**AC servo motor for hydraulic pump drives, 132 kW**

**Who needs it**
- Builders of injection moulding machines and presses, who turn the pump only as fast as the cycle asks. They order from our catalogue and fit the motor themselves.

**What it must do**
- 840 N m continuously at 1500 rpm; 1680 N m peak; 2000 rpm at most, both ways. No brake.
- Hold pressure for minutes at a few rpm, at up to rated torque.
- Torque ripple of 3% or less.
- Absolute position within one turn, 20 bit.
- Carry 6 kN of radial load at the middle of the shaft end; bearings to last 20,000 h at 1500 rpm.

**What it connects to**
- Flange 320 mm square, pilot 300 h6 and 5 mm high, four M20 x 70 bolts on a 365 mm circle, put in from the motor's side.
- Shaft end 60 m6, its tip 134 mm before the flange's face; key 18 x 11 x 110; M20 centre thread.
- A separate 380 V three-phase drive, by a 3 x 95 + 3 x 16 mm² cable, 41 mm thick. It reads PT100 sensors and trips at 150 °C.
- 5 V serial position data; 230 V single-phase for auxiliaries.

**Room and handling**
- At most 850 mm behind the flange's face, 210 mm to each side of the shaft's axis, 200 mm below and 300 mm above.
- At most 350 kg, with two lifting points for slings up to 45° from vertical.
- Position sensor replaceable with the motor on the pump.

**Surroundings**
- Oily, dusty factory air up to 40 °C; IP54; duty S1 to IEC 60034-1.

**Volume and cost**
- 300 a year. A middle-priced product: cost matters, but a stopped press costs the customer more.

## Design

**Torque inside a 320 mm square**

840 N m at 157 rad/s is 132 kW, so the motor can turn the pump directly. The flange and its bolts largely fix the cross-section; length is what I can spend.

I settle on a rotor 200 mm across and 360 mm long. Rated torque then asks a gap shear of 840 / (2π × 0.1² × 0.36) = 37 kPa. An air-cooled induction rotor gives perhaps 20 kPa. It would need a core of about 670 mm, and the body would grow from 728 to some 1040 mm, past the 850 allowed. So the rotor gets magnets. Glued on the surface they would need a sleeve, which eats into the 1.5 mm gap. I bury them instead: two flat NdFeB blocks in a V for each of eight poles, nine rows long, 144 in all.

Ripple matters because the pump turns it into pressure. The rotor is three packs, set at -5, 0 and +5°. Those steps are thirds of 15°, the period of the main ripple, and also spread evenly over the 7.5° slot pitch, so both largely cancel. The price is 4% of the torque: (1 + 2 cos 20°) / 3 = 0.96. I estimate 2% of ripple.

The stator has 48 slots and 24 coils of 12 turns, two in series in each of a phase's four paths. With 23 turns in series the motor would draw 280 A, and the supply cable carries only about 271 A at 40 °C; 24 turns, in the same weight of copper, take 280 × 23 / 24 = 268 A. I expect 198 V per 1000 rpm warm, so at 1500 rpm √3 × 297 × 268 A = 138 kW, enough for the output and the iron loss. Both cores are bought as bonded packs of 240 sheets, three to a core; stamping tools of our own make no sense at 300 motors a year.

**Getting the heat out at a crawl**

I estimate 5.6 kW of loss at rated load, 3.9 kW of it in the copper. The copper loss stays when the motor holds pressure at a few rpm, where a fan on the shaft would move no air. A water jacket would work, but every machine builder would have to add a cooling circuit. I choose a separate 230 V centrifugal fan at the rear. At 1000 m³/h the air warms by 5600 / (0.278 × 1.1 × 1005) = 18 K.

The air runs forward between two aluminium extrusions and leaves behind the flange. The inner one, the housing, carries 54 fins 3.4 mm thick. The outer one, the jacket, has a 4 mm wall. Each needs about 155 m a year, which suits extrusion, and the fins come with the section. I mill them off up to 160 mm behind the flange's face, and the jacket starts at 134 mm. That leaves 99 mm behind the flange, and an M20 x 70 bolt with its head needs 83.

The core is 300.35 mm in a 300 mm bore. Heating the housing to 200 °C opens it by 300 × 23.4 × 10⁻⁶ × 180 = 1.26 mm, so the core drops in with 0.9 mm of play. With the housing at 105 °C and the core at 115 °C about 0.1 mm of the fit remains, an estimated 9 kN m of grip against 1.68 at peak. That is at nominal size: an H7 bore alone could take 0.052 mm of the fit. Tolerances for bore and core aren't in the model yet and must be set before release. The lead opening interrupts that grip over the last 74 mm of the core.

**Shaft, bearings and shields**

The shaft is 42CrMo4. Behind the keyway 53 mm of the 60 is left, and 1680 N m gives 16T / πd³ = 57 MPa of shear. With the 6 kN's 27 MPa of bending and notch factors of 1.7 and 2.9 that is √(3 × 97² + 78²) = 185 MPa, against about 450 in fatigue. The key works harder: 56 kN on 4 mm of standing height and 101 mm of straight length is 139 MPa. The brief fixes that interface, so reversing drives should use a tight hub.

Bearing centres are 502 mm apart and the radial load hangs 108.5 mm before the front one. It sees 6 × 610.5 / 502 = 7.3 kN, plus 0.5 kN of rotor weight. A 6316, at roughly 125 kN rating, gives (125 / 7.8)³ million turns, or over 40,000 h at 1500 rpm. It locates the shaft, clamped by an inner cap. The rear 6314 floats against a wave spring, because the aluminium housing outgrows the shaft by about 0.5 mm. It is insulated against bearing currents, and so is the encoder's seat on the shaft, which would otherwise bridge it.

Both shields are steel. An aluminium seat of 150 mm would open by 0.14 mm more than the bearing at 105 °C. I mill them from flame-cut plate: no patterns and no draft, but many chips. Iron castings are the first thing to cost if sales hold.

**Leads, box and lifting**

Three 70 mm² leads (4 A/mm²) leave the rear end turns, run forward over the core and rise through a silicone collar into the terminal box. The terminal board stands toward the back of the box, so the stiff supply cores have about 130 mm to spread. The box is milled too, since a die-casting tool would not pay. Four aluminium pillars carry it on the housing and earth it. Encoder and fan cables use the two upper ducts, each on its own side.

The lugs are 10 mm S355 plates, screwed to bars in the jacket's side slots. I take 315 kg for the whole motor. With slings at 45° each lug takes 2200 N, of which 1556 N pulls inward, 92 mm above the jacket's edge. On the 88 mm of width clear of the countersinks that is 143,000 × 6 / (88 × 100) = 98 MPa, or 3.6 to the yield of 355. Plates of 6 mm would see 271 MPa, which leaves 1.3 and nothing for hoist shock.

**Order of work**

The wound stator is lowered into the hot housing, then the jacket slides on from the rear. The rotor, with its bearings and front shield, goes in on a fixture that holds both ends against the magnets. Rear shield, encoder, cover and fan follow, then box and hood. For service the hood comes off with four screws and the fan with its carrier with four more. The encoder lies under the cover behind them, so the motor stays on the pump.

**Check against the brief**

- Torque, peak and speed: to be tested. I expect the peak only up to about 1300 rpm, and above 1500 rpm the power stays at 132 kW. Cold, at 2000 rpm, the motor generates about 434 V, so the drive's bus must stand some 615 V if it trips there.
- Holding at a few rpm: to be tested. The airflow doesn't depend on the shaft.
- Ripple: 2% estimated, to be tested.
- Position: met, by a bought 20-bit encoder.
- Radial load and bearing life: met for fatigue; grease life at up to 105 °C is to be tested.
- Flange, bolts and shaft end: met, with a 300 mm pilot, 22 mm holes on 365 mm, and a 60.02 mm shaft (m6 allows 60.011 to 60.030) with its tip at 134 mm.
- Supplies and signals: met, except for the power cable at 40 °C, which is to be tested. The 41 mm cable fits its gland, but its 298 A holds in 30 °C air; at 40 °C it falls to about 271 A. The 268 A needed is only 1% below that limit and rests on my voltage estimate, so the current must be measured warm at rated torque; until it passes, rated load wants a cooler cable route.
- Room: met, with 728 of 850 mm behind the face, 187 of 210 to each side, 177 of 200 below and 271 of 300 above.
- Mass: 315 kg by estimate, to be weighed.
- Lifting: missed at 45°, the rest to be tested. The plates have 3.6 to yield at 45°, but each lug's two M8 screws sit only 7.5 mm below the jacket's edge, so the still weight alone pulls each screw with at least 143,000 / 7.5 / 2 = 9.5 kN. Nothing shows yet that they stand hoist shock as well, so a motor could fall. Before release the screws, the bars and the lips of the slots must be worked out with shock included; until then the motor may hang only from a spreader, on upright slings. The load also passes through the jacket's 4 mm wall to four screws underneath, which needs a proof lift before any other, with the spreader too. The motor hangs about 5° tail down.
- Encoder service: met. A new encoder sits at any angle on the smooth stub, so the drive must learn its offset before running.
- 40 °C and S1: to be tested. I expect up to 145 °C as the winding's average and about 160 °C in the front end turns, within class H's 180 °C. The sensors sit in the cooler rear turns, where the leads are, and may come within a few kelvin of the 150 °C trip. If they do, the motor needs more air or copper before release.
- IP54: to be tested. The motor's inside and the box are sealed; the fan stands in the open air stream, and its order must still name IP54. Oily dust may clog the 4.6 mm fin gaps; the cleaning interval has to be tested.
- Cost: not costed.

The model doesn't have these yet: tolerances for the housing's bore and the core, IP54 in the fan's order, and a lug fastening worked out for shock. Each lug still hangs on its two M8 screws and one bar.

design.py (build123d, millimetres) builds the pieces and their assembly, and ends with product, the parts list, where each made piece names the folder of its shop programs. Its other words: bodies: what moves as one, the first standing still; joins: how the copies of a body hold; joints: a tree, each at 0 in the pose drawn; cables: drawn only; order: each copy with the way it comes from, and how far; show: about six seconds of the product at work; stands: false if it is held, hung or bolted down; mounted: what a wall, door or bench holds; part_of: the larger machine; in_place: wound, tied or threaded where it sits; carries: the load of its use; yearly: how many are made in a year; spec: the ratings, loads, sizes and flows of such a product; drives: what moves each axis. Part 1 of 3:

FILE: design.py
"""Forced-air permanent-magnet servo motor: 132 kW, 840 N m at 1500 rpm, 320 mm flange, 20-bit encoder, no brake.

A station is a distance along the shaft behind the flange's face; a level is a height above the shaft's axis.
Pieces that lie on the shaft's axis are built along their own z, with their y upward.
"""
import math

from build123d import *


# Front shield. Both shields and the terminal box are milled from plate, so they lack a casting's draft
FLANGE, FLANGE_T, FLANGE_CUT, FLANGE_CORNER_R = 320, 35, 24, 10
PILOT_D, PILOT_H = 300, 5
MOUNT_PCD, MOUNT_HOLE = 365, 22  # ISO 273 holes for M20
SHIELD_SCREW_AT = (98, 129)
RECESS_D, RECESS_FLOOR, RECESS_CORNER_R, RECESS_FLOOR_R = 278, 13, 4, 2
HUB_D, HUB_FACE, HUB_BOSS_D, HUB_PCD = 172, 1, 41, 190
RIBS, RIB_W = 8, 7
HUB_STEP_D, HUB_STEP_FLOOR = 148, 2.5
HUB_GROOVE, HUB_GROOVE_FLOOR = (118, 134), 7
SHAFT_HOLE_D = 81
FLANGE_BORE_D, FLANGE_BORE_DEPTH = 20, 12  # counterbores of the flange screws
HUB_BORE_D, HUB_BORE_FLOOR = 18, 12  # counterbores of the hub screws
HUB_SEAL = (10.2, 16, 1)  # DIN 7603 rings under the hub screws, which reach the inside
WEB_BACK, FRONT_HUB_D, FRONT_RELIEF_D = 26, 212, 148
SPIGOT_D, SPIGOT_BORE, SPIGOT_L = 299.94, 280, 10
ORING_BORE, ORING_CORD, ORING_GROOVE_W, ORING_AT = 295.2, 3, 4, 5
DRAFT, LEAD_IN = 1, 1
CLEARANCE = {3: 3.4, 4: 4.5, 5: 5.5, 6: 6.6, 8: 9, 10: 11, 12: 13.5}  # ISO 273, medium
PITCH = {2.5: 0.45, 3: 0.5, 4: 0.7, 5: 0.8, 6: 1, 8: 1.25, 10: 1.5, 12: 1.75, 20: 2.5}

# Bearings (bore, outside, width), seal and cap
FRONT_BEARING, FRONT_BEARING_AT = (80, 170, 39), 22  # 6316
REAR_BEARING, REAR_BEARING_AT = (70, 150, 35), 526  # 6314
SEAL, SEAL_AT = (80, 100, 10), 6  # DIN 3760
CIRCLIP_T, CIRCLIP_SLOT, FRONT_GROOVE_D, REAR_GROOVE_D = 2.5, 2.65, 76.5, 67  # DIN 471
WAVE_SPRING = (134, 149, 1.4, 5)  # bore, outside, sheet, working height
FRONT_CAP_T, FRONT_CAP_SPIGOT, CAP_PLAY, CAP_RECESS = 13, 3, 1, 4
REAR_SEAT_D = REAR_BEARING[1] + 0.03  # G6, so that the outer ring slides as the housing grows
FRONT_BEARING_END = FRONT_BEARING_AT + FRONT_BEARING[2]
REAR_BEARING_END = REAR_BEARING_AT + REAR_BEARING[2]
FRONT_HUB_END = FRONT_BEARING_END + FRONT_CAP_SPIGOT - CAP_PLAY / 2
REAR_HUB_START = REAR_BEARING_AT - LEAD_IN

# Housing
HOUSING_END, HOUSING_BORE = 552, 300
HOUSING_L = HOUSING_END - FLANGE_T
FIN_GROOVES = [(40.5, 3, 155), (48.5, 3, 153), (64, 12, 146), (76, 3, 152), (90, 16, 143)]  # middle, width, floor
BOLT_ROOM_R, DIE_EDGE = 21.5, 0.8
SHIELD_THREAD_L = 30
SHOULDER_BORE, SHOULDER_START = 296, 50  # the land against which the stator's core stops
LEAD_WINDOW_W, LEAD_WINDOW, LEAD_WINDOW_R = 64, (386, 540), 9
LOCK_SCREWS_AT = (130, 440)  # their tips run in a notch of the core, and clock it as it is lowered in
DIMPLE_D, DIMPLE_DEPTH = 9, 3

# Air jacket
JACKET, JACKET_CUT, JACKET_WALL, JACKET_AT, JACKET_END = 354, 43, 4, 134, 645
JACKET_L, HEIGHT = JACKET_END - JACKET_AT, JACKET / 2
JACKET_PLAY = 3  # a side, more than the two extrusions stray; the jacket's screws centre it
MID_RIB_W, MID_GROOVE = 11, (4, 3)
T_SLOT_AT, T_SLOT_MOUTH, T_SLOT, T_SLOT_LIP, T_SLOT_WALL = 63, 7, (14, 6), 3, 3
SCREW_RIB_AT, SCREW_RIB_W, RIB_H = 90, 14, HEIGHT - FLANGE / 2 - JACKET_PLAY
ROUND_SLOT_AT, ROUND_SLOT_D, ROUND_SLOT_MOUTH, ROUND_SLOT_LIP = (126.5, 166), 15, 10, 5
CORNER_WALL = [(111, 175), (111, 163), (121, 139)]  # inner face of half a corner
CORNER_VOID = [(121, 152), (125, 141)]
CORNER_VOID_TIP = (132, 154)
PORT_AT, PORT_SLIT, PORT_THREAD_L = 149.5, (26, 3), 16
CORNER_LINE = 1.2
SIDE_HOLES_AT = (210, 430)
JACKET_SCREW_SIDES = [(1, 0), (-1, 0), (0, -1)]  # when it hangs by its lugs, the motor stands on the four screws underneath

# The housing's cooling fins in the ducts. They start inside the jacket, behind the room for the mounting bolts
DUCT_FINS_AT, DUCT_FIN_T, DUCT_FIN_PITCH, DUCT_FIN_ROOT_R = 160, 3.4, 8, 0.5
FLAT_FINS, FLAT_FINS_MIDDLE, FLAT_FIN_TIP = 5, 28.5, HEIGHT - JACKET_WALL - JACKET_PLAY  # on each side of the jacket's middle rib
CORNER_FINS, CORNER_FIN_TIP = 4, 180.5
FINNED_GROOVE = FIN_GROOVES[2]  # one fin stands in its middle

# Lifting lugs
LUG_AT, LUG_T, LUG_FOOT, LUG_TOP, LUG_W, LUG_TOP_W = 260, 10, 113, 236, 108, 45
LUG_KNEE, LUG_EYE, LUG_EYE_D, LUG_SCREWS, LUG_SCREW_L, LUG_R = 134, 210, 32, 80, 35, 4
LUG_BAR, LUG_PEG_HOLE = (104, 14, 8), 8.5  # the tips of a lug's screws stand in holes in the slot's floor
SINK_D = 18  # ISO 10642, M8

# Shaft
SHAFT_D, SHAFT_TIP, SHOULDER_AT = 60, -134, -2
KEY, KEYWAY_DEPTH, KEY_FIT = (18, 11, 110), 7, 0.03  # DIN 6885 form AB, tight in a P9 keyway
CENTRE_THREAD, CENTRE_THREAD_L = 20, 42  # the thread of a DIN 332 centre hole, without its cone
SEAT_FIT, SEAL_LAND_D = 0.015, 79.9  # k5 seats, h11 land
NECK_D, COLLAR_D, COLLAR_L, CORE_SEAT_D = 92, 106, 10, 90
ROTOR_KEY, ROTOR_KEYWAY_DEPTH, ROTOR_KEY_ANGLES = (25, 14, 320), 9, (0, 180)  # DIN 6885 form A, opposite for balance
NUT, NUT_PITCH, NUT_RELIEF = (85, 110, 16), 2, (82, 5)  # KMK17
REAR_NECK_D, PASSAGE_D = 82, 30
STUB_D, STUB_END, STUB_THREAD_L = 14, 596, 14

# Magnetic circuit
CORE_AT, CORE_L = 100, 360  # as far forward as the end turns allow, so that the motor hangs nearly level by its lugs
CORE_END = CORE_AT + CORE_L
# The cores come from a lamination maker as bonded packs of insulated sheets, three to a core; the single sheets are not drawn
SHEET_T, PACKS = 0.5, 3
PACK_L = CORE_L // PACKS
# The housing goes on at 200 C, with 0.9 of play. At full load (housing 105 C, core 115 C) 0.1 of the fit is left, which holds 9 kN m
SHRINK_FIT = 0.35
STATOR_D, STATOR_BORE, SLOTS, TOOTH_W = HOUSING_BORE + SHRINK_FIT, 203, 48, 7
SLOT_MOUTH, SLOT_CORNER, SLOT_NECK, SLOT_SHOULDER, SLOT_BOTTOM = 3.5, 2, 103, 104.5, 135  # widths, then radii
NOTCH, NOTCHES = (8.4, 3), 4
LINER_T, LINER_CUFF, WEDGE_BACK = 0.3, 5, 106.5
COILS, COIL_PITCH, COIL_T, COIL_LAP, COIL_RADII = 24, 5, 7, 2, (116.5, 139.5)
KNUCKLE, END_TURN = 7, (16, 46)  # beyond the core: where a coil's side starts to bend, and its end turn
SEPARATOR_T, SEPARATOR_SHARE = 0.3, 0.75  # covers so much of an end turn's length
JUMPER_R, JUMPER_D, JUMPER_AT = 136, 12, CORE_END + END_TURN[1] + 5
SENSOR, SENSOR_ALONG, SENSOR_COILS = (4, 14), 0.12, (75, 60, 45)  # three neighbouring coils are the three phases
AIR_GAP, POLES = 1.5, 8
ROTOR_D, ROTOR_BORE = STATOR_BORE - 2 * AIR_GAP, CORE_SEAT_D
MAGNET, MAGNET_AT, MAGNET_TILT = (7, 40, 40), (75.8, 16.2), 52
PACK_SKEWS = (-5, 0, 5)  # the rotor's packs stand in steps, against cogging and torque ripple
GLUE_LINE, MAGNET_PLAY = 0.05, 0.4  # at a magnet's outer face; in all, across and along its pocket
BARRIER = 2.5  # flux barrier at each end of a pocket
ROTOR_HOLES_PCD, ROTOR_HOLE_D = 124, 10
RING_D, RING_T, RING_HOLES, RING_HOLES_PCD, RING_THREAD = 196, 12, 12, 170, 10
RING_BORE = CORE_SEAT_D - 0.05
NUT_AT = CORE_END + RING_T

# Rear shield, encoder and fan
REAR_D, REAR_T, REAR_WEB_T, EAR_D, EAR_ROOT_R = 316, 14, 8, 26, 6
REAR_HUB_D, REAR_HUB_END, REAR_RELIEF_D, REAR_RELIEF_END = 172, 578, 128, 570
PAD_D, PAD_TOP, PAD_PCD, PAD_THREAD_L = 24, 576, 262, 11
ENCODER_D, ENCODER_L, ENCODER_GAP, ENCODER_PCD, ENCODER_PLATE_T = 58, 26, 2, 90, 0.3
# The spring plate bridges a recess, so that the encoder follows the shaft, which the warm housing outgrows by 0.5
ENCODER_RECESS_D, ENCODER_RECESS_FLOOR = 80, REAR_HUB_END - 2
ENCODER_HUB_D, ENCODER_HUB_END = 22, 600
INSERT_T, INSERT_NECK, HUB_WASHER = 1.5, (6.2, 8.4), (6.2, 12, 1.5)  # insulation, so that no bearing current passes the encoder
ENCODER_PLUG, ENCODER_PLUG_IN, ENCODER_PLUG_AT = (12, 7, 9.5), 5, 13
COVER_D, COVER_T, COVER_H, COVER_TOP_R, COVER_SLOPE, COVER_PCD = 152, 2, 33, 34, 30, 134
COVER_HOLE_ANGLE, COVER_BEND_R = 75, 4
REAR_THREAD_L = 8
COVER_ORING, COVER_GROOVE = (118, 2), (2.7, 1.55)  # bore and cord; width and depth
CARRIER_T, CARRIER_D, CARRIER_LEG_W, CARRIER_LEG_R, CARRIER_FOOT_R, CARRIER_BEND_R = 3, 170, 36, 112, 142, 3
FAN_AT, FAN_D, FAN_EYE_D, FAN_PCD, FAN_BLADES = 623, 225, 160, 58, 7
FAN_BASE, FAN_CUP, FAN_WHEEL = (92, 18), (92, 76), (22, 74, 86)
CLIP_AT, CLIP_ANGLE, CLIP_SIDE = 76, 105, 14
FAN_PLUG_AT, FAN_PLUG_D, FAN_PLUG_L, FAN_PLUG_THREAD = 68, 15, 39, (12, 1, 8)  # an M12 coupling of IEC 61076-2
HOOD, HOOD_T, HOOD_END, HOOD_BEND_R, HOOD_GAP = 272, 1.5, 722, 1.5, 0.15
VENT_D, GUARD_RADII, GUARD_WIRE, GUARD_SPOKE = 180, range(7, 89, 9), 2, 4
INLET_D, INLET_THROAT, INLET_L, INLET_T, INLET_PCD = 220, 152, 15, 1, 204
PLATE_T, PLATE_INSET = 3, 1

# Terminal box; its own origin is the middle of its underside
BOX_W, BOX_L, BOX_H, BOX_FRONT, BOX_R = 222, 242, 77, 202, 4
BOX_AT = BOX_FRONT + BOX_L / 2
BOX_WALL, BOX_FLOOR, BOX_INNER_R = 5, 6, 9
BASE_GASKET_T, BASE_GASKET_INSET, TAIL_SPACER = 3, 2, (8.4, 24, 2)  # the spacer is an ISO 7093 washer
BOX_LEVEL = HEIGHT + TAIL_SPACER[2]
PILLAR_D, PILLAR_HOLE, PILLAR_LEVEL, BOX_THREAD_L = 15, 17, FIN_GROOVES[-1][2] - 1, 14
LID_W, LID_L, LID_T, LID_R, LID_SCREWS, LID_THREAD_L = 230, 250, 5, 5, (206, 227), 13
LID_BOSS_D, LID_STOP = 20, (10, 2.8)  # the lid seats on four bare stops, outside its gasket
LID_GASKET_T, LID_GASKET_LAP = 4, 3
LID_WASHER = (6.4, 11, 0.7)  # DIN 6798 A; their teeth earth the lid through its screws
LID_LEVEL = BOX_LEVEL + BOX_H + LID_STOP[1]
PORT_LEVEL, CONNECTOR_X, FAN_GLAND_X, POWER_GLAND_X = 220, -66, -8, 55
CONNECTOR_FLANGE, CONNECTOR_T, CONNECTOR_SCREWS, CONNECTOR_D, CONNECTOR_L, CONNECTOR_MOUTH = 50, 4, 39, 41, 31, 31
CONNECTOR_HOLE = 30
POWER_GLAND = dict(d=50, spanner=60, height=46, hexagon=11, cable=42, thread=15)
FAN_GLAND = dict(d=20, spanner=25, height=27, hexagon=6.5, cable=13, thread=8)
GLAND_PITCH, GLAND_NUT_T = 1.5, 8
TAIL_W, TAIL_END, TAIL_SCREW_AT, TAIL_R = 94, 576, 564, 10
BOX_SCREWS = (2 * SCREW_RIB_AT, 190)
FLOOR_WINDOW_END = 438  # its edge stays clear of the phase leads
GROMMET_AT, GROMMET_HOLE, GROMMET_WAIST = (47, 416), 12, 13
CABLE_SLOT, CABLE_SLOT_AT = (30, 10), GROMMET_AT[1] + 6  # in the jacket
POST_D, POST_H = 16, 20
EARTH_POST_H = 28  # the earth screw keeps two diameters of thread with the supply's lug under it
# The board stands at the back, so that the supply's cores have 130 between the gland and the studs to spread out in
BOARD, BOARD_AT, BOARD_SCREWS, BOARD_BARRIER = (180, 32, 16), 350, 160, (4, 18)
STUD_PITCH, STUD_D, STUD_L, STUD_HEAD, STUD_SPLAY = 50, 12, 40, 7.5, 28  # ISO 4017
STUD_POCKET = (18.4, 24, 8)  # keeps a stud's head from turning; the lugs are clamped between two nuts, not on the board
BOARD_WASHER = (6.4, 18, 1.6)  # ISO 7093
EARTH_AT, STRIP_AT, STRIP_POLES, STRIP_PITCH = (80, 268), (-45, 275), 4, 8
COLLAR_WALL, COLLAR_LIP, COLLAR_SQUEEZE = 6, (2, 4), 3.5
LUG_PALM, LUG_TUBE, LUG_KINK, LUG_ANGLE, LUG_REACH = (24, 4), 16.5, 18, 45, 32  # angled 70 mm2 cable lug
WASHER, EARTH_WASHER, NUT_M12, THIN_NUT_T = (13, 24, 2.5), (8.4, 16, 1.6), (18, 10.8), 6  # ISO 7089, 4032 and 4035
STUD_LOCK, EARTH_LOCK = (12.2, 21.1, 2.5), (8.1, 14.8, 2)  # DIN 127

BASE = (Align.CENTER, Align.CENTER, Align.MIN)
TOP = (Align.CENTER, Align.CENTER, Align.MAX)


def circle_of(pcd, count, start=0):
    return [polar(pcd / 2, start + 360 * k / count) for k in range(count)]


def corners_of(width, length):
    return [(i * width / 2, j * length / 2) for i, j in ((1, 1), (-1, 1), (-1, -1), (1, -1))]


def lean(height, angle=DRAFT):
    return height * math.tan(math.radians(angle))


SHIELD_SCREWS = [p for a, b in (SHIELD_SCREW_AT, SHIELD_SCREW_AT[::-1]) for p in corners_of(2 * a, 2 * b)]
MOUNT_HOLES = circle_of(MOUNT_PCD, 4, 45)
HUB_SCREWS = circle_of(HUB_PCD, 4)
COVER_SCREWS = circle_of(COVER_PCD, 4, 45)
ENCODER_SCREWS = circle_of(ENCODER_PCD, 2)
PADS = circle_of(PAD_PCD, 4, 45)
PORTS = corners_of(2 * PORT_AT, 2 * PORT_AT)


def turned(points, rounds=(), radius=0):
    """A body of revolution about z through (radius, z) points; the points listed in rounds are filleted."""
    with BuildPart() as body:
        with BuildSketch(Plane.XZ) as section:
            with BuildLine():
                Polyline(*points, close=True)
            make_face()
            if rounds:
                fillet([v for v in section.vertices() if any(math.dist((v.X, v.Y), p) < 1e-4 for p in rounds)], radius)
        revolve(axis=Axis.Z)
    return body.part


def drill_depth(d, length):
    """Full-size depth of the core hole under a blind thread."""
    return length + 2.5 * PITCH[d]


def tapped(d, length):
    """A blind tapped hole from z = 0 down, with its core hole and the carbide drill's point."""
    core, deep = round(d - PITCH[d], 1) / 2, drill_depth(d, length)
    return turned([(0, 0), (d / 2, 0), (d / 2, -length), (core, -length), (core, -deep), (0, -deep - lean(core, 20))])


def octagon(size, cut):
    with BuildSketch() as outline:
        Rectangle(size, size)
        chamfer(outline.vertices(), cut)
    return outline.sketch


# ---------------------------------------------------------------- shields and bearing cap

def flange_outline():
    with BuildSketch() as outline:
        add(octagon(FLANGE, FLANGE_CUT))
        fillet(outline.vertices(), FLANGE_CORNER_R)
    return outline.sketch


def recess_mouths():
    """The eight pockets between the ribs, hub and bosses of the flange."""
    with BuildSketch(Plane.XY.offset(HUB_FACE)) as mouths:
        Circle(RECESS_D / 2 - 0.5)
        Circle(HUB_D / 2, mode=Mode.SUBTRACT)
        with PolarLocations(RECESS_D / 3, RIBS, 180 / RIBS):
            Rectangle(RECESS_D / 2, RIB_W, mode=Mode.SUBTRACT)
        with PolarLocations(0, 2, 0, 180):
            SlotCenterToCenter(HUB_PCD, HUB_BOSS_D, mode=Mode.SUBTRACT)
        fillet(mouths.vertices(), RECESS_CORNER_R)
    return mouths.sketch


def recess_pockets():
    with BuildPart() as pockets:
        extrude(recess_mouths(), RECESS_FLOOR - HUB_FACE)
        fillet(pockets.edges().group_by(Axis.Z)[-1], RECESS_FLOOR_R)
    return pockets.part


def spigot_profile(face, way):
    """From a shield's joint face to the tip of its spigot, with the O-ring's groove and a lead-in."""
    r, root, near, far = SPIGOT_D / 2, ORING_BORE / 2, ORING_AT - ORING_GROOVE_W / 2, ORING_AT + ORING_GROOVE_W / 2
    steps = [(r, 0), (r, near), (root, near), (root, far), (r, far), (r, SPIGOT_L - LEAD_IN), (r - LEAD_IN, SPIGOT_L)]
    return [(radius, face + way * z) for radius, z in steps]


def make_front_shield():
    seat, relief = FRONT_BEARING[1] / 2, SEAL_AT + SEAL[2] + 1
    with BuildPart() as shield:
        extrude(flange_outline(), FLANGE_T)
        # At the back: spigot, hub, and the hollow between them
        add(turned([(0, FLANGE_T), *spigot_profile(FLANGE_T, 1), (0, FLANGE_T + SPIGOT_L)]))
        Cylinder(FRONT_HUB_D / 2, FRONT_HUB_END, align=BASE)
        add(turned([(FRONT_HUB_D / 2, FRONT_HUB_END), (FRONT_HUB_D / 2, WEB_BACK), (SPIGOT_BORE / 2, WEB_BACK), (SPIGOT_BORE / 2, FRONT_HUB_END)]), mode=Mode.SUBTRACT)
        # Pilot ring, and the ribbed recess inside it
        add(turned([(0, 0), (PILOT_D / 2, 0), (PILOT_D / 2, 0.5 - PILOT_H), (PILOT_D / 2 - 0.5, -PILOT_H), (0, -PILOT_H)]))
        with Locations((0, 0, HUB_FACE)):
            Cylinder(RECESS_D / 2, HUB_FACE + PILOT_H, align=TOP, mode=Mode.SUBTRACT)
        add(recess_pockets(), mode=Mode.SUBTRACT)
        # Step and drip groove round the seal's boss
        inner, outer = (d / 2 for d in HUB_GROOVE)
        add(turned([(inner, 0), (inner, HUB_GROOVE_FLOOR), (outer, HUB_GROOVE_FLOOR), (outer, HUB_STEP_FLOOR), (HUB_STEP_D / 2, HUB_STEP_FLOOR), (HUB_STEP_D / 2, 0)]), mode=Mode.SUBTRACT)
        # Shaft hole, seal seat, relief and bearing seat
        add(turned([(0, 0), (SHAFT_HOLE_D / 2, 0), (SHAFT_HOLE_D / 2, SEAL_AT), (SEAL[1] / 2, SEAL_AT), (SEAL[1] / 2, relief - 0.5), (SEAL[1] / 2 + 0.5, relief),
                    (FRONT_RELIEF_D / 2, relief), (FRONT_RELIEF_D / 2, FRONT_BEARING_AT), (seat, FRONT_BEARING_AT), (seat, FRONT_HUB_END - LEAD_IN),
                    (seat + LEAD_IN, FRONT_HUB_END), (0, FRONT_HUB_END)]), mode=Mode.SUBTRACT)
        with Locations(*MOUNT_HOLES):
            Cylinder(MOUNT_HOLE / 2, FLANGE_T, align=BASE, mode=Mode.SUBTRACT)
        with Locations(*SHIELD_SCREWS):
            Cylinder(CLEARANCE[12] / 2, FLANGE_T, align=BASE, mode=Mode.SUBTRACT)
            Cylinder(FLANGE_BORE_D / 2, FLANGE_BORE_DEPTH, align=BASE, mode=Mode.SUBTRACT)
        with Locations(*HUB_SCREWS):
            Cylinder(CLEARANCE[10] / 2, FRONT_HUB_END, align=BASE, mode=Mode.SUBTRACT)
            Cylinder(HUB_BORE_D / 2, HUB_BORE_FLOOR, align=BASE, mode=Mode.SUBTRACT)
    return shield.part


def rear_outline():
    """Round, so that every duct stays open, with an ear for each screw."""
    with BuildSketch() as outline:
        Circle(REAR_D / 2)
        with Locations(*SHIELD_SCREWS):
            Circle(EAR_D / 2)
        fillet(outline.vertices().filter_by(lambda v: math.hypot(v.X, v.Y) < REAR_D / 2 + 0.1 and min(abs(v.X), abs(v.Y)) > 1), EAR_ROOT_R)
    return outline.sketch


def make_rear_shield():
    """z = 0 is the joint face."""
    seat, start, end = REAR_SEAT_D / 2, REAR_HUB_START - HOUSING_END, REAR_HUB_END - HOUSING_END
    shoulder, relief, recess = (station - HOUSING_END for station in (REAR_BEARING_END + WAVE_SPRING[3], REAR_RELIEF_END, ENCODER_RECESS_FLOOR))
    hub, web = REAR_HUB_D / 2, REAR_T - REAR_WEB_T
    with BuildPart() as shield:
        extrude(rear_outline(), REAR_T)
        # Spigot, hub, and the hollow between them
        add(turned([(0, 0), *spigot_profile(0, -1), (0, -SPIGOT_L)]))
        add(turned([(0, start), (hub, start), (hub, end), (0, end)]))
        add(turned([(hub, start), (hub, web), (SPIGOT_BORE / 2, web), (SPIGOT_BORE / 2, start)]), mode=Mode.SUBTRACT)
        with Locations(*[(x, y, REAR_T) for x, y in PADS]):
            Cylinder(PAD_D / 2, PAD_TOP - HOUSING_END - REAR_T, align=BASE)
        # Bearing seat, relief, shaft hole, and the recess under the encoder
        add(turned([(0, start), (seat + LEAD_IN, start), (seat, start + LEAD_IN), (seat, shoulder), (REAR_RELIEF_D / 2, shoulder), (REAR_RELIEF_D / 2, relief),
                    (PASSAGE_D / 2 + 0.5, relief), (PASSAGE_D / 2 + 0.5, recess), (ENCODER_RECESS_D / 2, recess), (ENCODER_RECESS_D / 2, end), (0, end)]), mode=Mode.SUBTRACT)
        with Locations((0, 0, end - COVER_GROOVE[1])):
            add(washer(COVER_ORING[0], COVER_ORING[0] + 2 * COVER_GROOVE[0], COVER_GROOVE[1]), mode=Mode.SUBTRACT)
        with Locations(*[(x, y, REAR_T) for x, y in SHIELD_SCREWS]):
            CounterBoreHole(CLEARANCE[12] / 2, FLANGE_BORE_D / 2, 1, REAR_T)
        with Locations(*[(x, y, end) for x, y in COVER_SCREWS]):
            add(tapped(5, REAR_THREAD_L), mode=Mode.SUBTRACT)
        with Locations(*[(x, y, end) for x, y in ENCODER_SCREWS]):
            Cylinder(2, end - relief, align=TOP, mode=Mode.SUBTRACT)
        with Locations(*[(x, y, PAD_TOP - HOUSING_END) for x, y in PADS]):
            add(tapped(6, PAD_THREAD_L), mode=Mode.SUBTRACT)
    return shield.part


def front_cap_profile():
    """z = 0 is the face that clamps the outer ring."""
    spigot, rim, bore, back = FRONT_BEARING[1] / 2 - 0.1, FRONT_HUB_D / 2, NECK_D / 2 + 0.5, FRONT_CAP_T
    return [(bore, CAP_RECESS), (FRONT_RELIEF_D / 2, CAP_RECESS), (FRONT_RELIEF_D / 2, 0), (spigot - 0.5, 0), (spigot, 0.5), (spigot, FRONT_CAP_SPIGOT),
            (rim - 0.5, FRONT_CAP_SPIGOT), (rim, FRONT_CAP_SPIGOT + 0.5), (rim, back - 0.5), (rim - 0.5, back), (bore, back)]


def make_front_cap():
    with BuildPart() as cap:
        add(turned(front_cap_profile()))
        with Locations(*HUB_SCREWS):
            Cylinder(5, FRONT_CAP_T, align=BASE, mode=Mode.SUBTRACT)
    return cap.part


# ---------------------------------------------------------------- housing, jacket and lugs

def housing_section(bore=HOUSING_BORE):
    with BuildSketch() as section:
        Rectangle(FLANGE, FLANGE)
        with PolarLocations(0, 4):
            # Hollow corners give room for the mounting bolts and their spanner
            with Locations((FLANGE / 2, FLANGE / 2)):
                room = FLANGE - 2 * (MOUNT_HOLES[0][0] - BOLT_ROOM_R)
                RectangleRounded(room, room, BOLT_ROOM_R, mode=Mode.SUBTRACT)
            for middle, width, floor in FIN_GROOVES:
                with Locations((middle, FLANGE / 2), (-middle, FLANGE / 2)):
                    Rectangle(width, FLANGE - 2 * floor, mode=Mode.SUBTRACT)
        chamfer(section.vertices().filter_by(lambda v: max(abs(v.X), abs(v.Y)) > FLANGE / 2 - 0.01 or min(abs(v.X), abs(v.Y)) < SHIELD_SCREW_AT[0] + 1), DIE_EDGE)
        Circle(bore / 2, mode=Mode.SUBTRACT)
    return section.sketch


def fin_comb(count, tip):
    """Round-tipped fins side by side, along x from the axis to their tips."""
    with BuildSketch() as comb:
        with Locations((tip / 2, 0)):
            with GridLocations(0, DUCT_FIN_PITCH, 1, count):
                SlotOverall(tip, DUCT_FIN_T)
    return comb.sketch


def finned_section(bore=HOUSING_BORE):
    """The housing as extruded. Nothing stands above its upper flat, which carries the lead collar and the cables."""
    plain = housing_section(bore)
    with BuildSketch() as section:
        add(plain)
        with PolarLocations(0, 3, 180, 270):
            with Locations((0, FLAT_FINS_MIDDLE), (0, -FLAT_FINS_MIDDLE)):
                add(fin_comb(FLAT_FINS, FLAT_FIN_TIP))
        with PolarLocations(0, 4):
            with Locations((0, FINNED_GROOVE[0]), (0, -FINNED_GROOVE[0])):
                add(fin_comb(1, FLANGE / 2))
        with PolarLocations(0, 4, 45):
            add(fin_comb(CORNER_FINS, CORNER_FIN_TIP))
        Circle(bore / 2, mode=Mode.SUBTRACT)
        flanks = section.edges().filter_by(GeomType.LINE).filter_by(lambda e: plain.distance_to(e.center()) > 1)
        fillet(flanks.vertices().filter_by(lambda v: plain.distance_to(v) < 0.01), DUCT_FIN_ROOT_R)
    return section.sketch


def window(start, end, grow=0):
    """The lead opening between two places along y, grown all round."""
    with BuildSketch() as outline:
        with Locations((0, (start + end) / 2)):
            RectangleRounded(LEAD_WINDOW_W + 2 * grow, end - start + 2 * grow, LEAD_WINDOW_R + grow)
    return outline.sketch


def top_plane(level, start):
    """On top of a piece that lies along z from the station start: x across, y the station."""
    return Plane((0, level, -start), x_dir=(-1, 0, 0), z_dir=(0, 1, 0))


def side_plane(side, reach, across, z):
    """On the side that faces the way side = (x, y), z outward."""
    return Plane((side[0] * reach + abs(side[1]) * across, side[1] * reach + abs(side[0]) * across, z), z_dir=(*side, 0))


def jacket_screw_planes(reach, start, sides=JACKET_SCREW_SIDES):
    """For a piece that lies along z from the station start."""
    return [side_plane(side, reach, k * SCREW_RIB_AT, y - start) for side in sides for k in (1, -1) for y in SIDE_HOLES_AT]


def make_housing():
    floor = FIN_GROOVES[-1][2]
    with BuildPart() as housing:
        extrude(housing_section(), DUCT_FINS_AT - FLANGE_T)
        extrude(Pos(0, 0, DUCT_FINS_AT - FLANGE_T) * finned_section(), HOUSING_END - DUCT_FINS_AT)
        with Locations((0, 0, SHOULDER_START - FLANGE_T)):
            add(washer(SHOULDER_BORE, HOUSING_BORE + 1, CORE_AT - SHOULDER_START))
        for face in (Plane.XY.offset(HOUSING_L), Plane.XY.reverse()):
            with Locations(face):
                Cone(HOUSING_BORE / 2, HOUSING_BORE / 2 + LEAD_IN, LEAD_IN, align=TOP, mode=Mode.SUBTRACT)
                with Locations(*SHIELD_SCREWS):
                    add(tapped(12, SHIELD_THREAD_L), mode=Mode.SUBTRACT)
        with BuildSketch(top_plane(FLANGE / 2, FLANGE_T)):
            add(window(*LEAD_WINDOW))
        extrude(amount=-20, mode=Mode.SUBTRACT)
        with Locations(*[Plane((0, -FLANGE / 2, y - FLANGE_T), z_dir=(0, -1, 0)) for y in LOCK_SCREWS_AT]):
            Cylinder(4, 15, align=TOP, mode=Mode.SUBTRACT)
        with Locations(*[Plane((x, PILLAR_LEVEL, y - FLANGE_T), z_dir=(0, 1, 0)) for x, y in box_screw_places()]):
            Cylinder(PILLAR_HOLE / 2, FLANGE / 2 - PILLAR_LEVEL, align=BASE, mode=Mode.SUBTRACT)
            add(tapped(8, BOX_THREAD_L), mode=Mode.SUBTRACT)
        with Locations(*jacket_screw_planes(floor, FLANGE_T)):
            Cylinder(DIMPLE_D / 2, DIMPLE_DEPTH, align=TOP, mode=Mode.SUBTRACT)
    return housing.part


def across_corner(points):
    """Points of half a corner, and their mirror images in its diagonal."""
    return [*points, *[(y, x) for x, y in points[::-1]]]


def jacket_section(port_d=8 - PITCH[8]):
    half, hung = JACKET / 2, (Align.CENTER, Align.MAX)
    with BuildSketch() as section:
        add(octagon(JACKET, JACKET_CUT))
        Rectangle(JACKET - 2 * JACKET_WALL, JACKET - 2 * JACKET_WALL, mode=Mode.SUBTRACT)
        with PolarLocations(0, 4):
            Polygon(*across_corner([(half - JACKET_CUT, half), *CORNER_WALL]), align=None)
            with Locations((0, half)):
                Rectangle(MID_RIB_W, RIB_H, align=hung)
            with Locations((T_SLOT_AT, half), (-T_SLOT_AT, half)):
                Rectangle(T_SLOT[0] + 2 * T_SLOT_WALL, T_SLOT_LIP + T_SLOT[1] + T_SLOT_WALL, align=hung)
            with Locations((SCREW_RIB_AT, half), (-SCREW_RIB_AT, half)):
                Rectangle(SCREW_RIB_W, RIB_H, align=hung)
        chamfer(section.face().inner_wires()[0].vertices(), DIE_EDGE)
        with PolarLocations(0, 4):
            with Locations((0, half)):
                Rectangle(*MID_GROOVE, align=hung, mode=Mode.SUBTRACT)
            with Locations((T_SLOT_AT, half), (-T_SLOT_AT, half)):
                Rectangle(T_SLOT_MOUTH, T_SLOT_LIP + 1, align=hung, mode=Mode.SUBTRACT)
                with Locations((0, -T_SLOT_LIP)):
                    Rectangle(*T_SLOT, align=hung, mode=Mode.SUBTRACT)
            with Locations(ROUND_SLOT_AT, (-ROUND_SLOT_AT[0], ROUND_SLOT_AT[1])):
                Circle(ROUND_SLOT_D / 2, mode=Mode.SUBTRACT)
                Rectangle(ROUND_SLOT_D, half - ROUND_SLOT_LIP - ROUND_SLOT_AT[1], align=(Align.CENTER, Align.MIN), mode=Mode.SUBTRACT)
                Rectangle(ROUND_SLOT_MOUTH, ROUND_SLOT_D, align=(Align.CENTER, Align.MIN), mode=Mode.SUBTRACT)
            with Locations(Location((PORT_AT, PORT_AT), -45)):
                SlotOverall(*PORT_SLIT, mode=Mode.SUBTRACT)
                Circle(port_d / 2, mode=Mode.SUBTRACT)
            with Locations((half - JACKET_CUT / 2, half - JACKET_CUT / 2)):
                Rectangle(CORNER_LINE, CORNER_LINE, mode=Mode.SUBTRACT)
        with BuildSketch(mode=Mode.PRIVATE) as void:
            Polygon(*across_corner([CORNER_VOID_TIP, *CORNER_VOID]), align=None)
            chamfer(void.vertices(), 2 * DIE_EDGE)
        with PolarLocations(0, 4):
            add(void.sketch, mode=Mode.SUBTRACT)
    return section.sketch


def box_screw_places():
    return [(x, BOX_AT + y) for x, y in corners_of(*BOX_SCREWS)]


def lug_peg_planes():
    return [side_plane((s, 0), HEIGHT, y, LUG_AT + x - JACKET_AT) for s in (1, -1) for x, y in LUG_HOLES]


def make_jacket():
    with BuildPart() as jacket:
        extrude(jacket_section(), JACKET_L)
        with Locations(*[(x, y, JACKET_L) for x, y in PORTS]):
            Cylinder(4, PORT_THREAD_L, align=TOP, mode=Mode.SUBTRACT)
        with Locations(*jacket_screw_planes(HEIGHT, JACKET_AT)):
            Cylinder(4, RIB_H, align=TOP, mode=Mode.SUBTRACT)
        with Locations(*lug_peg_planes()):
            Cylinder(LUG_PEG_HOLE / 2, LUG_SCREW_L - LUG_T + 1, align=TOP, mode=Mode.SUBTRACT)
        with BuildSketch(top_plane(HEIGHT, JACKET_AT)):
            add(window(*LEAD_WINDOW, COLLAR_WALL + 0.5))
            with Locations(*box_screw_places()):
                Circle(PILLAR_HOLE / 2)
            with Locations((0, TAIL_SCREW_AT)):
                Circle(3)
            with Locations(*[(s * GROMMET_AT[0], CABLE_SLOT_AT) for s in (1, -1)]):
                SlotOverall(*CABLE_SLOT, rotation=90)
        extrude(amount=-RIB_H, mode=Mode.SUBTRACT)
    return jacket.part


def lug_outline():
    """x along the motor, y the level."""
    with BuildSketch() as outline:
        half = [(LUG_W / 2, LUG_FOOT), (LUG_W / 2, LUG_KNEE), (LUG_TOP_W / 2, LUG_TOP)]
        Polygon(*half, *[(-x, y) for x, y in half[::-1]], align=None)
        fillet(outline.vertices(), LUG_R)
        with Locations((0, LUG_EYE)):
            Circle(LUG_EYE_D / 2, mode=Mode.SUBTRACT)
    return outline.sketch


LUG_HOLES = [(s * LUG_SCREWS / 2, ROUND_SLOT_AT[0]) for s in (1, -1)]


def make_lifting_lug():
    with BuildPart() as lug:
        extrude(lug_outline(), LUG_T)
        with Locations(*[(x, y, LUG_T) for x, y in LUG_HOLES]):
            CounterSinkHole(CLEARANCE[8] / 2, SINK_D / 2, counter_sink_angle=90)
    return lug.part


def make_lug_bar():
    """Lies along x in a round slot of the jacket, flat against both lips at z = 0, and takes both screws of a lug."""
    with BuildPart() as bar:
        Box(*LUG_BAR, align=TOP)
        with Locations(*[(x, 0) for x, _ in LUG_HOLES]):
            Hole(4)
    return bar.part


# ---------------------------------------------------------------- stator

def slot_half_width(radius):
    """Teeth have parallel flanks, so the slot widens outward."""
    half = math.pi / SLOTS
    return radius * math.tan(half) - TOOTH_W / 2 / math.cos(half)


def slot_body(start, inset=0):
    """The flat-bottomed part of a slot, along x from the radius start outward."""
    knee = SLOT_BOTTOM - SLOT_CORNER
    far = slot_half_width(knee) - inset
    half = [(start, slot_half_width(start) - inset), (knee - inset / 2, far), (SLOT_BOTTOM - inset, far - SLOT_CORNER + inset / 2)]
    with BuildSketch() as body:
        Polygon(*half[::-1], *[(x, -y) for x, y in half], align=None)
    return body.sketch


def slot_outline():
    half = [(STATOR_BORE / 2 - 2, SLOT_MOUTH / 2), (SLOT_NECK, SLOT_MOUTH / 2), (SLOT_SHOULDER, slot_half_width(SLOT_SHOULDER))]
    with BuildSketch() as slot:
        add(slot_body(SLOT_SHOULDER))
        Polygon(*half[::-1], *[(x, -y) for x, y in half], align=None)
    return slot.sketch


def stator_outline():
    with BuildSketch() as outline:
        Circle(STATOR_D / 2)
        Circle(STATOR_BORE / 2, mode=Mode.SUBTRACT)
        with PolarLocations(0, SLOTS):
            add(slot_outline(), mode=Mode.SUBTRACT)
        # Notches clock the sheets on the stacking fixture; the lock screws run in the lowest
        with PolarLocations(HOUSING_BORE / 2, NOTCHES):
            Rectangle(2 * NOTCH[1], NOTCH[0], mode=Mode.SUBTRACT)
    return outline.sketch


def make_stator_lamination():
    """One bonded pack, with a lead-in on the edge that enters the housing."""
    r = STATOR_D / 2
    with BuildPart() as pack:
        extrude(stator_outline(), PACK_L)
        add(turned([(r - LEAD_IN, 0), (r + LEAD_IN, 0), (r + LEAD_IN, 2 * LEAD_IN)]), mode=Mode.SUBTRACT)
    return pack.part


def make_slot_liner():
    with BuildPart() as liner:
        with BuildSketch(Plane.XY.offset(-LINER_CUFF)):
            add(slot_body(WEDGE_BACK, 0.02))
            add(slot_body(WEDGE_BACK - 1, LINER_T), mode=Mode.SUBTRACT)
        extrude(amount=CORE_L + 2 * LINER_CUFF)
    return liner.part


def make_slot_wedge():
    half = [(SLOT_NECK, SLOT_MOUTH / 2 - 0.02), *[(r, slot_half_width(r) - 0.02) for r in (SLOT_SHOULDER, WEDGE_BACK)]]
    with BuildPart() as wedge:
        with BuildSketch(Plane.XY.offset(-LINER_CUFF)):
            Polygon(*half[::-1], *[(x, -y) for x, y in half], align=None)
        extrude(amount=CORE_L + 2 * LINER_CUFF)
    return wedge.part


COIL_SPAN = 360 / SLOTS * COIL_PITCH
COIL_PLACES = [Rot(0, 0, 360 * k / COILS) for k in range(COILS)]
SEPARATOR_PLACES = [Pos(0, 0, z) * place for z in (CORE_L, -sum(END_TURN)) for place in COIL_PLACES]


def coil_path():
    """An end turn leaves its slot near the bore, and climbs over its neighbours to the slot five further on."""
    with BuildLine() as path:
        ThreePointArc(polar(COIL_RADII[0], -COIL_LAP), polar(sum(COIL_RADII) / 2, COIL_SPAN / 2), polar(COIL_RADII[1], COIL_SPAN + COIL_LAP))
    return path.edge()


def coil_end():
    """One end turn, with the two knuckles that join it to its sides; z = 0 is the core's end."""
    path, half = coil_path(), COIL_T / 2 - 1
    with BuildPart() as turn:
        with BuildSketch(Plane.XY.offset(END_TURN[0])):
            trace(path, COIL_T)
        extrude(amount=END_TURN[1] - END_TURN[0])
        chamfer(turn.edges().group_by(Axis.Z)[-1], 1)
        for angle, radius in ((0, COIL_RADII[0] + 1), (COIL_SPAN, COIL_RADII[1] - 1)):
            with BuildSketch(Plane.XZ.rotated((0, 0, angle))):
                Polygon((WEDGE_BACK + 1, KNUCKLE), (SLOT_BOTTOM - SLOT_CORNER, KNUCKLE), (radius + half, END_TURN[0]), (radius - half, END_TURN[0]), align=None)
            extrude(amount=half + 0.5, both=True)
    return turn.part


def make_phase_separator():
    """Lies on the outer face of an end turn, and keeps the next phase's off it."""
    path = coil_path().trim(0, SEPARATOR_SHARE)
    bow = Edge.make_three_point_arc(*[path @ k + (path @ k - path.arc_center).normalized() * (COIL_T + SEPARATOR_T + 0.04) / 2 for k in (0, 0.5, 1)])
    with BuildPart() as separator:
        with BuildSketch(Plane.XY.offset(END_TURN[0] + 0.5)):
            trace(bow, SEPARATOR_T)
        extrude(amount=END_TURN[1] - END_TURN[0] - 1)
    return separator.part


def sensor_places():
    """One in a rear end turn of each phase, z toward the rear."""
    return [Rot(0, 0, angle) * Pos(coil_path() @ SENSOR_ALONG) * Pos(0, 0, CORE_L + END_TURN[1]) for angle in SENSOR_COILS]


def make_winding():
    """Three phases in star: 24 coils in one layer, four parallel paths of two 12-turn coils, 24 turns in series."""
    with BuildPart() as winding:
        with BuildSketch(Plane.XY.offset(-KNUCKLE)):
            with PolarLocations(0, SLOTS):
                add(slot_body(WEDGE_BACK + 0.02, LINER_T + 0.02))
        extrude(amount=CORE_L + 2 * KNUCKLE)
        # A coil's two end turns are mirror images: both join the same two slots
        rear_end = coil_end().moved(Pos(0, 0, CORE_L))
        with Locations(*COIL_PLACES):
            add([rear_end, rear_end.mirror(Plane.XY.offset(CORE_L / 2))])
        # Sleeved jumpers and the star point, laced onto the rear end turns
        with Locations((0, 0, JUMPER_AT - CORE_AT)):
            add(turned([(JUMPER_R + x, z) for x, z in circle_of(JUMPER_D, 6)]))
        with Locations(*sensor_places()):
            Cylinder(SENSOR[0] / 2 + 0.02, SENSOR[1], align=TOP, mode=Mode.SUBTRACT)
    return winding.part


def make_temperature_sensor():
    with BuildPart() as sensor:
        Cylinder(SENSOR[0] / 2, SENSOR[1], align=TOP)
    return sensor.part


# ---------------------------------------------------------------- rotor

MAGNET_PLACES = [Rot(0, 0, 90 + 360 * k / POLES) * Location((MAGNET_AT[0], s * MAGNET_AT[1], 0), -s * MAGNET_TILT) for k in range(POLES) for s in (1, -1)]


def magnet_pocket():
    """Holds a magnet by its corners; the pointed ends keep its flux from closing in the iron."""
    t, w = MAGNET[0] / 2, (MAGNET[1] + MAGNET_PLAY) / 2
    with BuildSketch() as pocket:
        end = [(t + GLUE_LINE, w), (0, w + BARRIER), (-t / 2, w + BARRIER), (GLUE_LINE - MAGNET_PLAY - t, w)]
        Polygon(*end, *[(x, -y) for x, y in end[::-1]], align=None)
    return pocket.sketch


ROTOR_HOLES = circle_of(ROTOR_HOLES_PCD, POLES, 180 / POLES)


def rotor_outline():
    """Two pairs of keyways: one on a pole's axis for the middle pack, one skewed for the outer packs, of which one is turned over."""
    key_top = ROTOR_BORE / 2 - ROTOR_KEYWAY_DEPTH + ROTOR_KEY[1] + 0.4
    with BuildSketch() as outline:
        Circle(ROTOR_D / 2)
        Circle(ROTOR_BORE / 2, mode=Mode.SUBTRACT)
        for turn in (0, 90 + PACK_SKEWS[-1]):
            Rectangle(ROTOR_KEY[0] + 0.1, 2 * key_top, rotation=turn, mode=Mode.SUBTRACT)
        with Locations(*MAGNET_PLACES):
            add(magnet_pocket(), mode=Mode.SUBTRACT)
        with Locations(*ROTOR_HOLES):
            Circle(ROTOR_HOLE_D / 2, mode=Mode.SUBTRACT)
    return outline.sketch


def make_rotor_lamination():
    """One bonded pack; z = 0 is its middle."""
    with BuildPart() as pack:
        extrude(rotor_outline(), PACK_L / 2, both=True)
    return pack.part


def make_magnet():
    with BuildPart() as magnet:
        Box(*MAGNET[:2], MAGNET[2] - 2 * GLUE_LINE)
        chamfer(magnet.edges().filter_by(Axis.Z), 0.4)
    return magnet.part


def make_balance_ring():
    """z = 0 lies on the core. The rotor is balanced with half a key; set screws of up to 5 g are glued into these holes as the machine asks."""
    with BuildPart() as ring:
        Cylinder(RING_D / 2, RING_T, align=BASE)
        Hole(RING_BORE / 2)
        chamfer(ring.edges().filter_by(GeomType.CIRCLE), 0.5)
        with PolarLocations(RING_HOLES_PCD / 2, RING_HOLES):
            Hole(RING_THREAD / 2)
    return ring.part


def shaft_steps():
    """(diameter, from, to) along the shaft."""
    front_groove, collar = FRONT_BEARING_AT - CIRCLIP_SLOT, CORE_AT - RING_T
    relief, thread_end, seat_end = NUT_AT - NUT_RELIEF[1], NUT_AT + NUT[2] + 1, REAR_RELIEF_END - 1.5
    return [(SHAFT_D + 0.02, SHAFT_TIP, SHOULDER_AT), (SEAL_LAND_D, SHOULDER_AT, front_groove), (FRONT_GROOVE_D, front_groove, FRONT_BEARING_AT),
            (FRONT_BEARING[0] + SEAT_FIT, FRONT_BEARING_AT, FRONT_BEARING_END), (NECK_D, FRONT_BEARING_END, collar - COLLAR_L), (COLLAR_D, collar - COLLAR_L, collar),
            (CORE_SEAT_D + 0.04, collar, relief), (NUT_RELIEF[0], relief, NUT_AT), (NUT[0], NUT_AT, thread_end), (REAR_NECK_D, thread_end, REAR_BEARING_AT),
            (REAR_BEARING[0] + SEAT_FIT, REAR_BEARING_AT, REAR_BEARING_END), (REAR_GROOVE_D, REAR_BEARING_END, REAR_BEARING_END + CIRCLIP_SLOT),
            (REAR_BEARING[0] - 0.1, REAR_BEARING_END + CIRCLIP_SLOT, seat_end), (PASSAGE_D, seat_end, ENCODER_RECESS_FLOOR), (STUB_D - 0.02, ENCODER_RECESS_FLOOR, STUB_END)]


def step_outline(step, stock=0):
    """(radius, z) along one step of the shaft, with a lead-in where a piece goes on; stock is left for grinding."""
    steps = shaft_steps()
    k, (d, start, end) = steps.index(step), step
    before, after = (steps[n][0] if 0 <= n < len(steps) else 0 for n in (k - 1, k + 1))
    r, edge = d / 2 + stock, LEAD_IN + stock
    front = [(r - edge, start), (r, start + edge)] if d > before + 5 else [(r, start)]
    return [*front, (r, end - edge), (r - edge, end)] if d > after + 4.5 or d == NUT[0] else [*front, (r, end)]


ROTOR_KEY_PLACES = [Rot(0, 0, angle) * Location(top_plane(CORE_SEAT_D / 2 - ROTOR_KEYWAY_DEPTH, -CORE_AT - CORE_L / 2)) for angle in ROTOR_KEY_ANGLES]


def make_shaft():
    with BuildPart() as shaft:
        add(turned([(0, SHAFT_TIP), *[point for step in shaft_steps() for point in step_outline(step)], (0, STUB_END)]))
        with Locations(Plane.XY.offset(SHAFT_TIP).reverse()):
            add(tapped(CENTRE_THREAD, CENTRE_THREAD_L), mode=Mode.SUBTRACT)
        with Locations((0, 0, STUB_END)):
            add(tapped(6, STUB_THREAD_L), mode=Mode.SUBTRACT)
        with BuildSketch(top_plane(SHAFT_D / 2 - KEYWAY_DEPTH, 0)):
            with Locations((0, SHAFT_TIP)):
                SlotOverall(2 * KEY[2], KEY[0], rotation=90)
        extrude(amount=KEY[1], mode=Mode.SUBTRACT)
        with BuildSketch(*[Plane(place) for place in ROTOR_KEY_PLACES]):
            SlotOverall(ROTOR_KEY[2], ROTOR_KEY[0], rotation=90)
        extrude(amount=ROTOR_KEY[1], mode=Mode.SUBTRACT)
    return shaft.part


def make_shaft_key():
    with BuildPart() as key:
        with BuildSketch():
            SlotOverall(2 * KEY[2], KEY[0] + KEY_FIT, rotation=90)
            split(bisect_by=Plane.XZ, keep=Keep.BOTTOM)
        extrude(amount=KEY[1])
        chamfer(key.edges().group_by(Axis.Z)[-1], 0.5)
    return key.part


def make_rotor_key():
    with BuildPart() as key:
        with BuildSketch():
            SlotOverall(ROTOR_KEY[2], ROTOR_KEY[0], rotation=90)
        extrude(amount=ROTOR_KEY[1])
        chamfer(key.edges().group_by(Axis.Z)[-1], 0.6)
    return key.part


def make_locknut():
    bore, outside, width = NUT
    with BuildPart() as nut:
        add(turned([(bore / 2, 0), (outside / 2 - 6, 0), (outside / 2, 3.5), (outside / 2, width), (bore / 2, width)]))
        with PolarLocations(outside / 2, 4):
            Box(7, 8, width, align=BASE, mode=Mode.SUBTRACT)
    return nut.part


# ---------------------------------------------------------------- bearings and seals

def ball_track(size):
    """Radius of the balls' circle, and of a ball."""
    return (size[0] + size[1]) / 4, 0.15 * (size[1] - size[0])

def inner_ring(size):
    """With its eight balls and their cage."""
    (bore, _, width), (track, ball) = size, ball_track(size)
    with BuildPart() as ring:
        add(turned([(bore / 2 + 1, 0), (track - 0.65 * ball, 0), (track - 0.65 * ball, width), (bore / 2 + 1, width), (bore / 2, width - 1), (bore / 2, 1)]))
        with Locations((0, 0, width / 2)):
            Torus(track, ball - 0.5, mode=Mode.SUBTRACT)
            with PolarLocations(track, 8, 22.5):
                Sphere(ball)
            add(washer(2 * track - 0.8 * ball, 2 * track + 0.8 * ball, 2).moved(Pos(0, 0, -1)))
    return ring.part


def outer_ring(size):
    """With both shields."""
    (_, outside, width), (track, ball) = size, ball_track(size)
    land, lip = track + 0.65 * ball, track - 0.65 * ball + 0.05
    with BuildPart() as ring:
        add(turned([(land, 0), (outside / 2 - 1, 0), (outside / 2, 1), (outside / 2, width - 1), (outside / 2 - 1, width), (land, width), (land, width - 1), (lip, width - 1),
                    (lip, width - 2.5), (land, width - 2.5), (land, 2.5), (lip, 2.5), (lip, 1), (land, 1)]))
        with Locations((0, 0, width / 2)):
            Torus(track, ball + 0.04, mode=Mode.SUBTRACT)
    return ring.part


def circlip(groove, width, lug, gap):
    inner, across = groove / 2, gap / 2 + 3
    with BuildPart() as ring:
        with BuildSketch():
            with Locations((0, 0.2 * width)):
                Circle(inner + 0.8 * width)
            with Locations((-across, -0.6 * inner), (across, -0.6 * inner)):
                Rectangle(6, inner + lug, align=(Align.CENTER, Align.MAX))
            Circle(inner + lug, mode=Mode.INTERSECT)
            Circle(inner, mode=Mode.SUBTRACT)
            Rectangle(gap, inner + 2 * lug, align=(Align.CENTER, Align.MAX), mode=Mode.SUBTRACT)
            down = math.sqrt((inner + lug - 3) ** 2 - across**2)
            with Locations((-across, -down), (across, -down)):
                Circle(1.5, mode=Mode.SUBTRACT)
        extrude(amount=CIRCLIP_T)
    return ring.part


def make_wave_spring():
    bore, outside, sheet, high = WAVE_SPRING
    wave = (high - sheet) / 2
    rims = [Edge.make_spline([(*polar(d / 2, a), wave + wave * math.cos(math.radians(4 * a))) for a in range(0, 360, 9)], periodic=True) for d in (bore, outside)]
    with BuildPart() as spring:
        extrude(Face.make_surface_from_curves(*rims), amount=sheet, dir=(0, 0, 1))
    return spring.part


def make_shaft_seal():
    r, h, w = SEAL_LAND_D / 2, (SEAL[1] - SEAL_LAND_D) / 2, SEAL[2]
    ring = [(0.93, 0), (1, 0.1), (1, 0.9), (0.93, 1), (0.76, 1), (0.72, 0.95), (0.72, 0.28)]
    lip = [(0.3, 0.28), (0.25, 0.42), (0.3, 0.56), (0.4, 0.62), (0.4, 0.72), (0.36, 0.88), (0.3, 0.95), (0.23, 0.95), (0, 0.72), (0.205, 0.28), (0.22, 0)]
    return turned([*[(r + a * h, b * w) for a, b in ring], *[(r + a * w, b * w) for a, b in lip]])


def o_ring(bore, cord):
    with BuildPart() as ring:
        Torus((bore + cord) / 2, cord / 2)
    return ring.part


def grommet(panel):
    """Pushed in from above: the lower lip is the smaller. The waist is drawn free, larger than its hole."""
    hole, waist, bore = GROMMET_HOLE / 2, GROMMET_WAIST / 2, 3
    return turned([(bore, 2), (hole + 1, 2), (hole + 2, 0), (waist, 0), (waist, -panel), (hole + 1, -panel), (hole - 0.5, -panel - 2), (bore, -panel - 2)])


# ---------------------------------------------------------------- encoder and cooling

ENCODER_SOCKET = Rot(0, 0, COVER_HOLE_ANGLE) * Location(Plane((ENCODER_D / 2 - ENCODER_PLUG_IN, 0, ENCODER_PLUG_AT), x_dir=(0, 1, 0), z_dir=(1, 0, 0)))


def make_encoder_plug():
    """One corner is cut off as a key; z = 0 is its face."""
    with BuildPart() as plug:
        with BuildSketch() as face:
            Rectangle(*ENCODER_PLUG[:2])
            chamfer(face.vertices().sort_by_distance(ENCODER_PLUG[:2])[0], 2)
        extrude(amount=ENCODER_PLUG[2])
    return plug.part


def make_encoder_body():
    """z = 0 is the underside of the spring plate."""
    with BuildPart() as body:
        with BuildSketch():
            SlotCenterToCenter(ENCODER_PCD, 12)
            Circle(ENCODER_D / 2 - 8)
            with Locations(*ENCODER_SCREWS):
                Circle(CLEARANCE[4] / 2, mode=Mode.SUBTRACT)
        extrude(amount=ENCODER_PLATE_T)
        Cylinder(ENCODER_D / 2 - 10, ENCODER_GAP, align=BASE)
        with Locations((0, 0, ENCODER_GAP)):
            Cylinder(ENCODER_D / 2, ENCODER_L, align=BASE)
        chamfer(body.edges().group_by(Axis.Z)[-1], 1)
        Hole(ENCODER_HUB_D / 2 + 0.04)
        with Locations(ENCODER_SOCKET):
            add(make_encoder_plug(), mode=Mode.SUBTRACT)
    return body.part


def make_encoder_hub():
    """A blind hollow shaft; one screw draws it and its insert onto the stub's end."""
    bore, floor, top, hole = STUB_D / 2 + INSERT_T, STUB_END + INSERT_T - REAR_HUB_END, ENCODER_HUB_END - REAR_HUB_END, INSERT_NECK[1] / 2 + 0.1
    return turned([(bore, 1.5), (bore + 0.5, 1), (ENCODER_HUB_D / 2, 1), (ENCODER_HUB_D / 2, top), (hole, top), (hole, floor), (bore, floor)])


def make_encoder_insert():
    """A cup between the stub and the encoder's hub, with a neck round the screw."""
    r, end, top, (hole, neck) = STUB_D / 2, STUB_END - REAR_HUB_END, ENCODER_HUB_END - REAR_HUB_END - 0.2, (d / 2 for d in INSERT_NECK)
    return turned([(r, 0.5), (r + 0.5, 0), (r + INSERT_T, 0), (r + INSERT_T, end + INSERT_T), (neck, end + INSERT_T), (neck, top), (hole, top), (hole, end), (r, end)])


COVER_MOUTH_R = COVER_TOP_R + lean(COVER_H, COVER_SLOPE)


def cover_hole_place():
    """On the outside of the cover's cone, z along the wall's normal."""
    inside = Location(((COVER_TOP_R + COVER_MOUTH_R) / 2, 0, COVER_H / 2), (0, 90 - COVER_SLOPE, 0))
    return Rot(0, 0, COVER_HOLE_ANGLE) * inside * Pos(0, 0, COVER_T)


def cover_inside():
    """The cover's inner face, from its crown to its rim."""
    with BuildLine() as line:
        Polyline((0, COVER_H), (COVER_TOP_R, COVER_H), (COVER_MOUTH_R, 0), (COVER_D / 2, 0))
        fillet(line.vertices().sort_by(Axis.X)[1], COVER_BEND_R)
        fillet(line.vertices().sort_by(Axis.X)[-2], COVER_BEND_R + COVER_T)
    return line.wire()


def make_encoder_cover():
    shift = COVER_T * math.tan(math.radians(90 - COVER_SLOPE) / 2)
    crown, mouth = (COVER_TOP_R + shift, COVER_H + COVER_T), (COVER_MOUTH_R + shift, COVER_T)
    with BuildPart() as cover:
        with BuildSketch(Plane.XZ) as section:
            with BuildLine():
                add(cover_inside())
                Polyline((COVER_D / 2, 0), (COVER_D / 2, COVER_T), mouth, crown, (0, COVER_H + COVER_T), (0, COVER_H))
            make_face()
            fillet(section.vertices().sort_by_distance(crown)[0], COVER_BEND_R + COVER_T)
            fillet(section.vertices().sort_by_distance(mouth)[0], COVER_BEND_R)
        revolve(axis=Axis.Z)
        with Locations(*COVER_SCREWS):
            Hole(CLEARANCE[5] / 2)
        with Locations(cover_hole_place()):
            Cylinder(GROMMET_HOLE / 2, 4 * COVER_T, mode=Mode.SUBTRACT)
    return cover.part


CARRIER_H = FAN_AT - PAD_TOP
FAN_SCREWS = circle_of(FAN_PCD, 4)
CLIP_PLACE = Rot(0, 0, CLIP_ANGLE - 45) * Pos(CLIP_AT, CLIP_SIDE)
CLIP_HOLE = tuple(CLIP_PLACE.position)[:2]
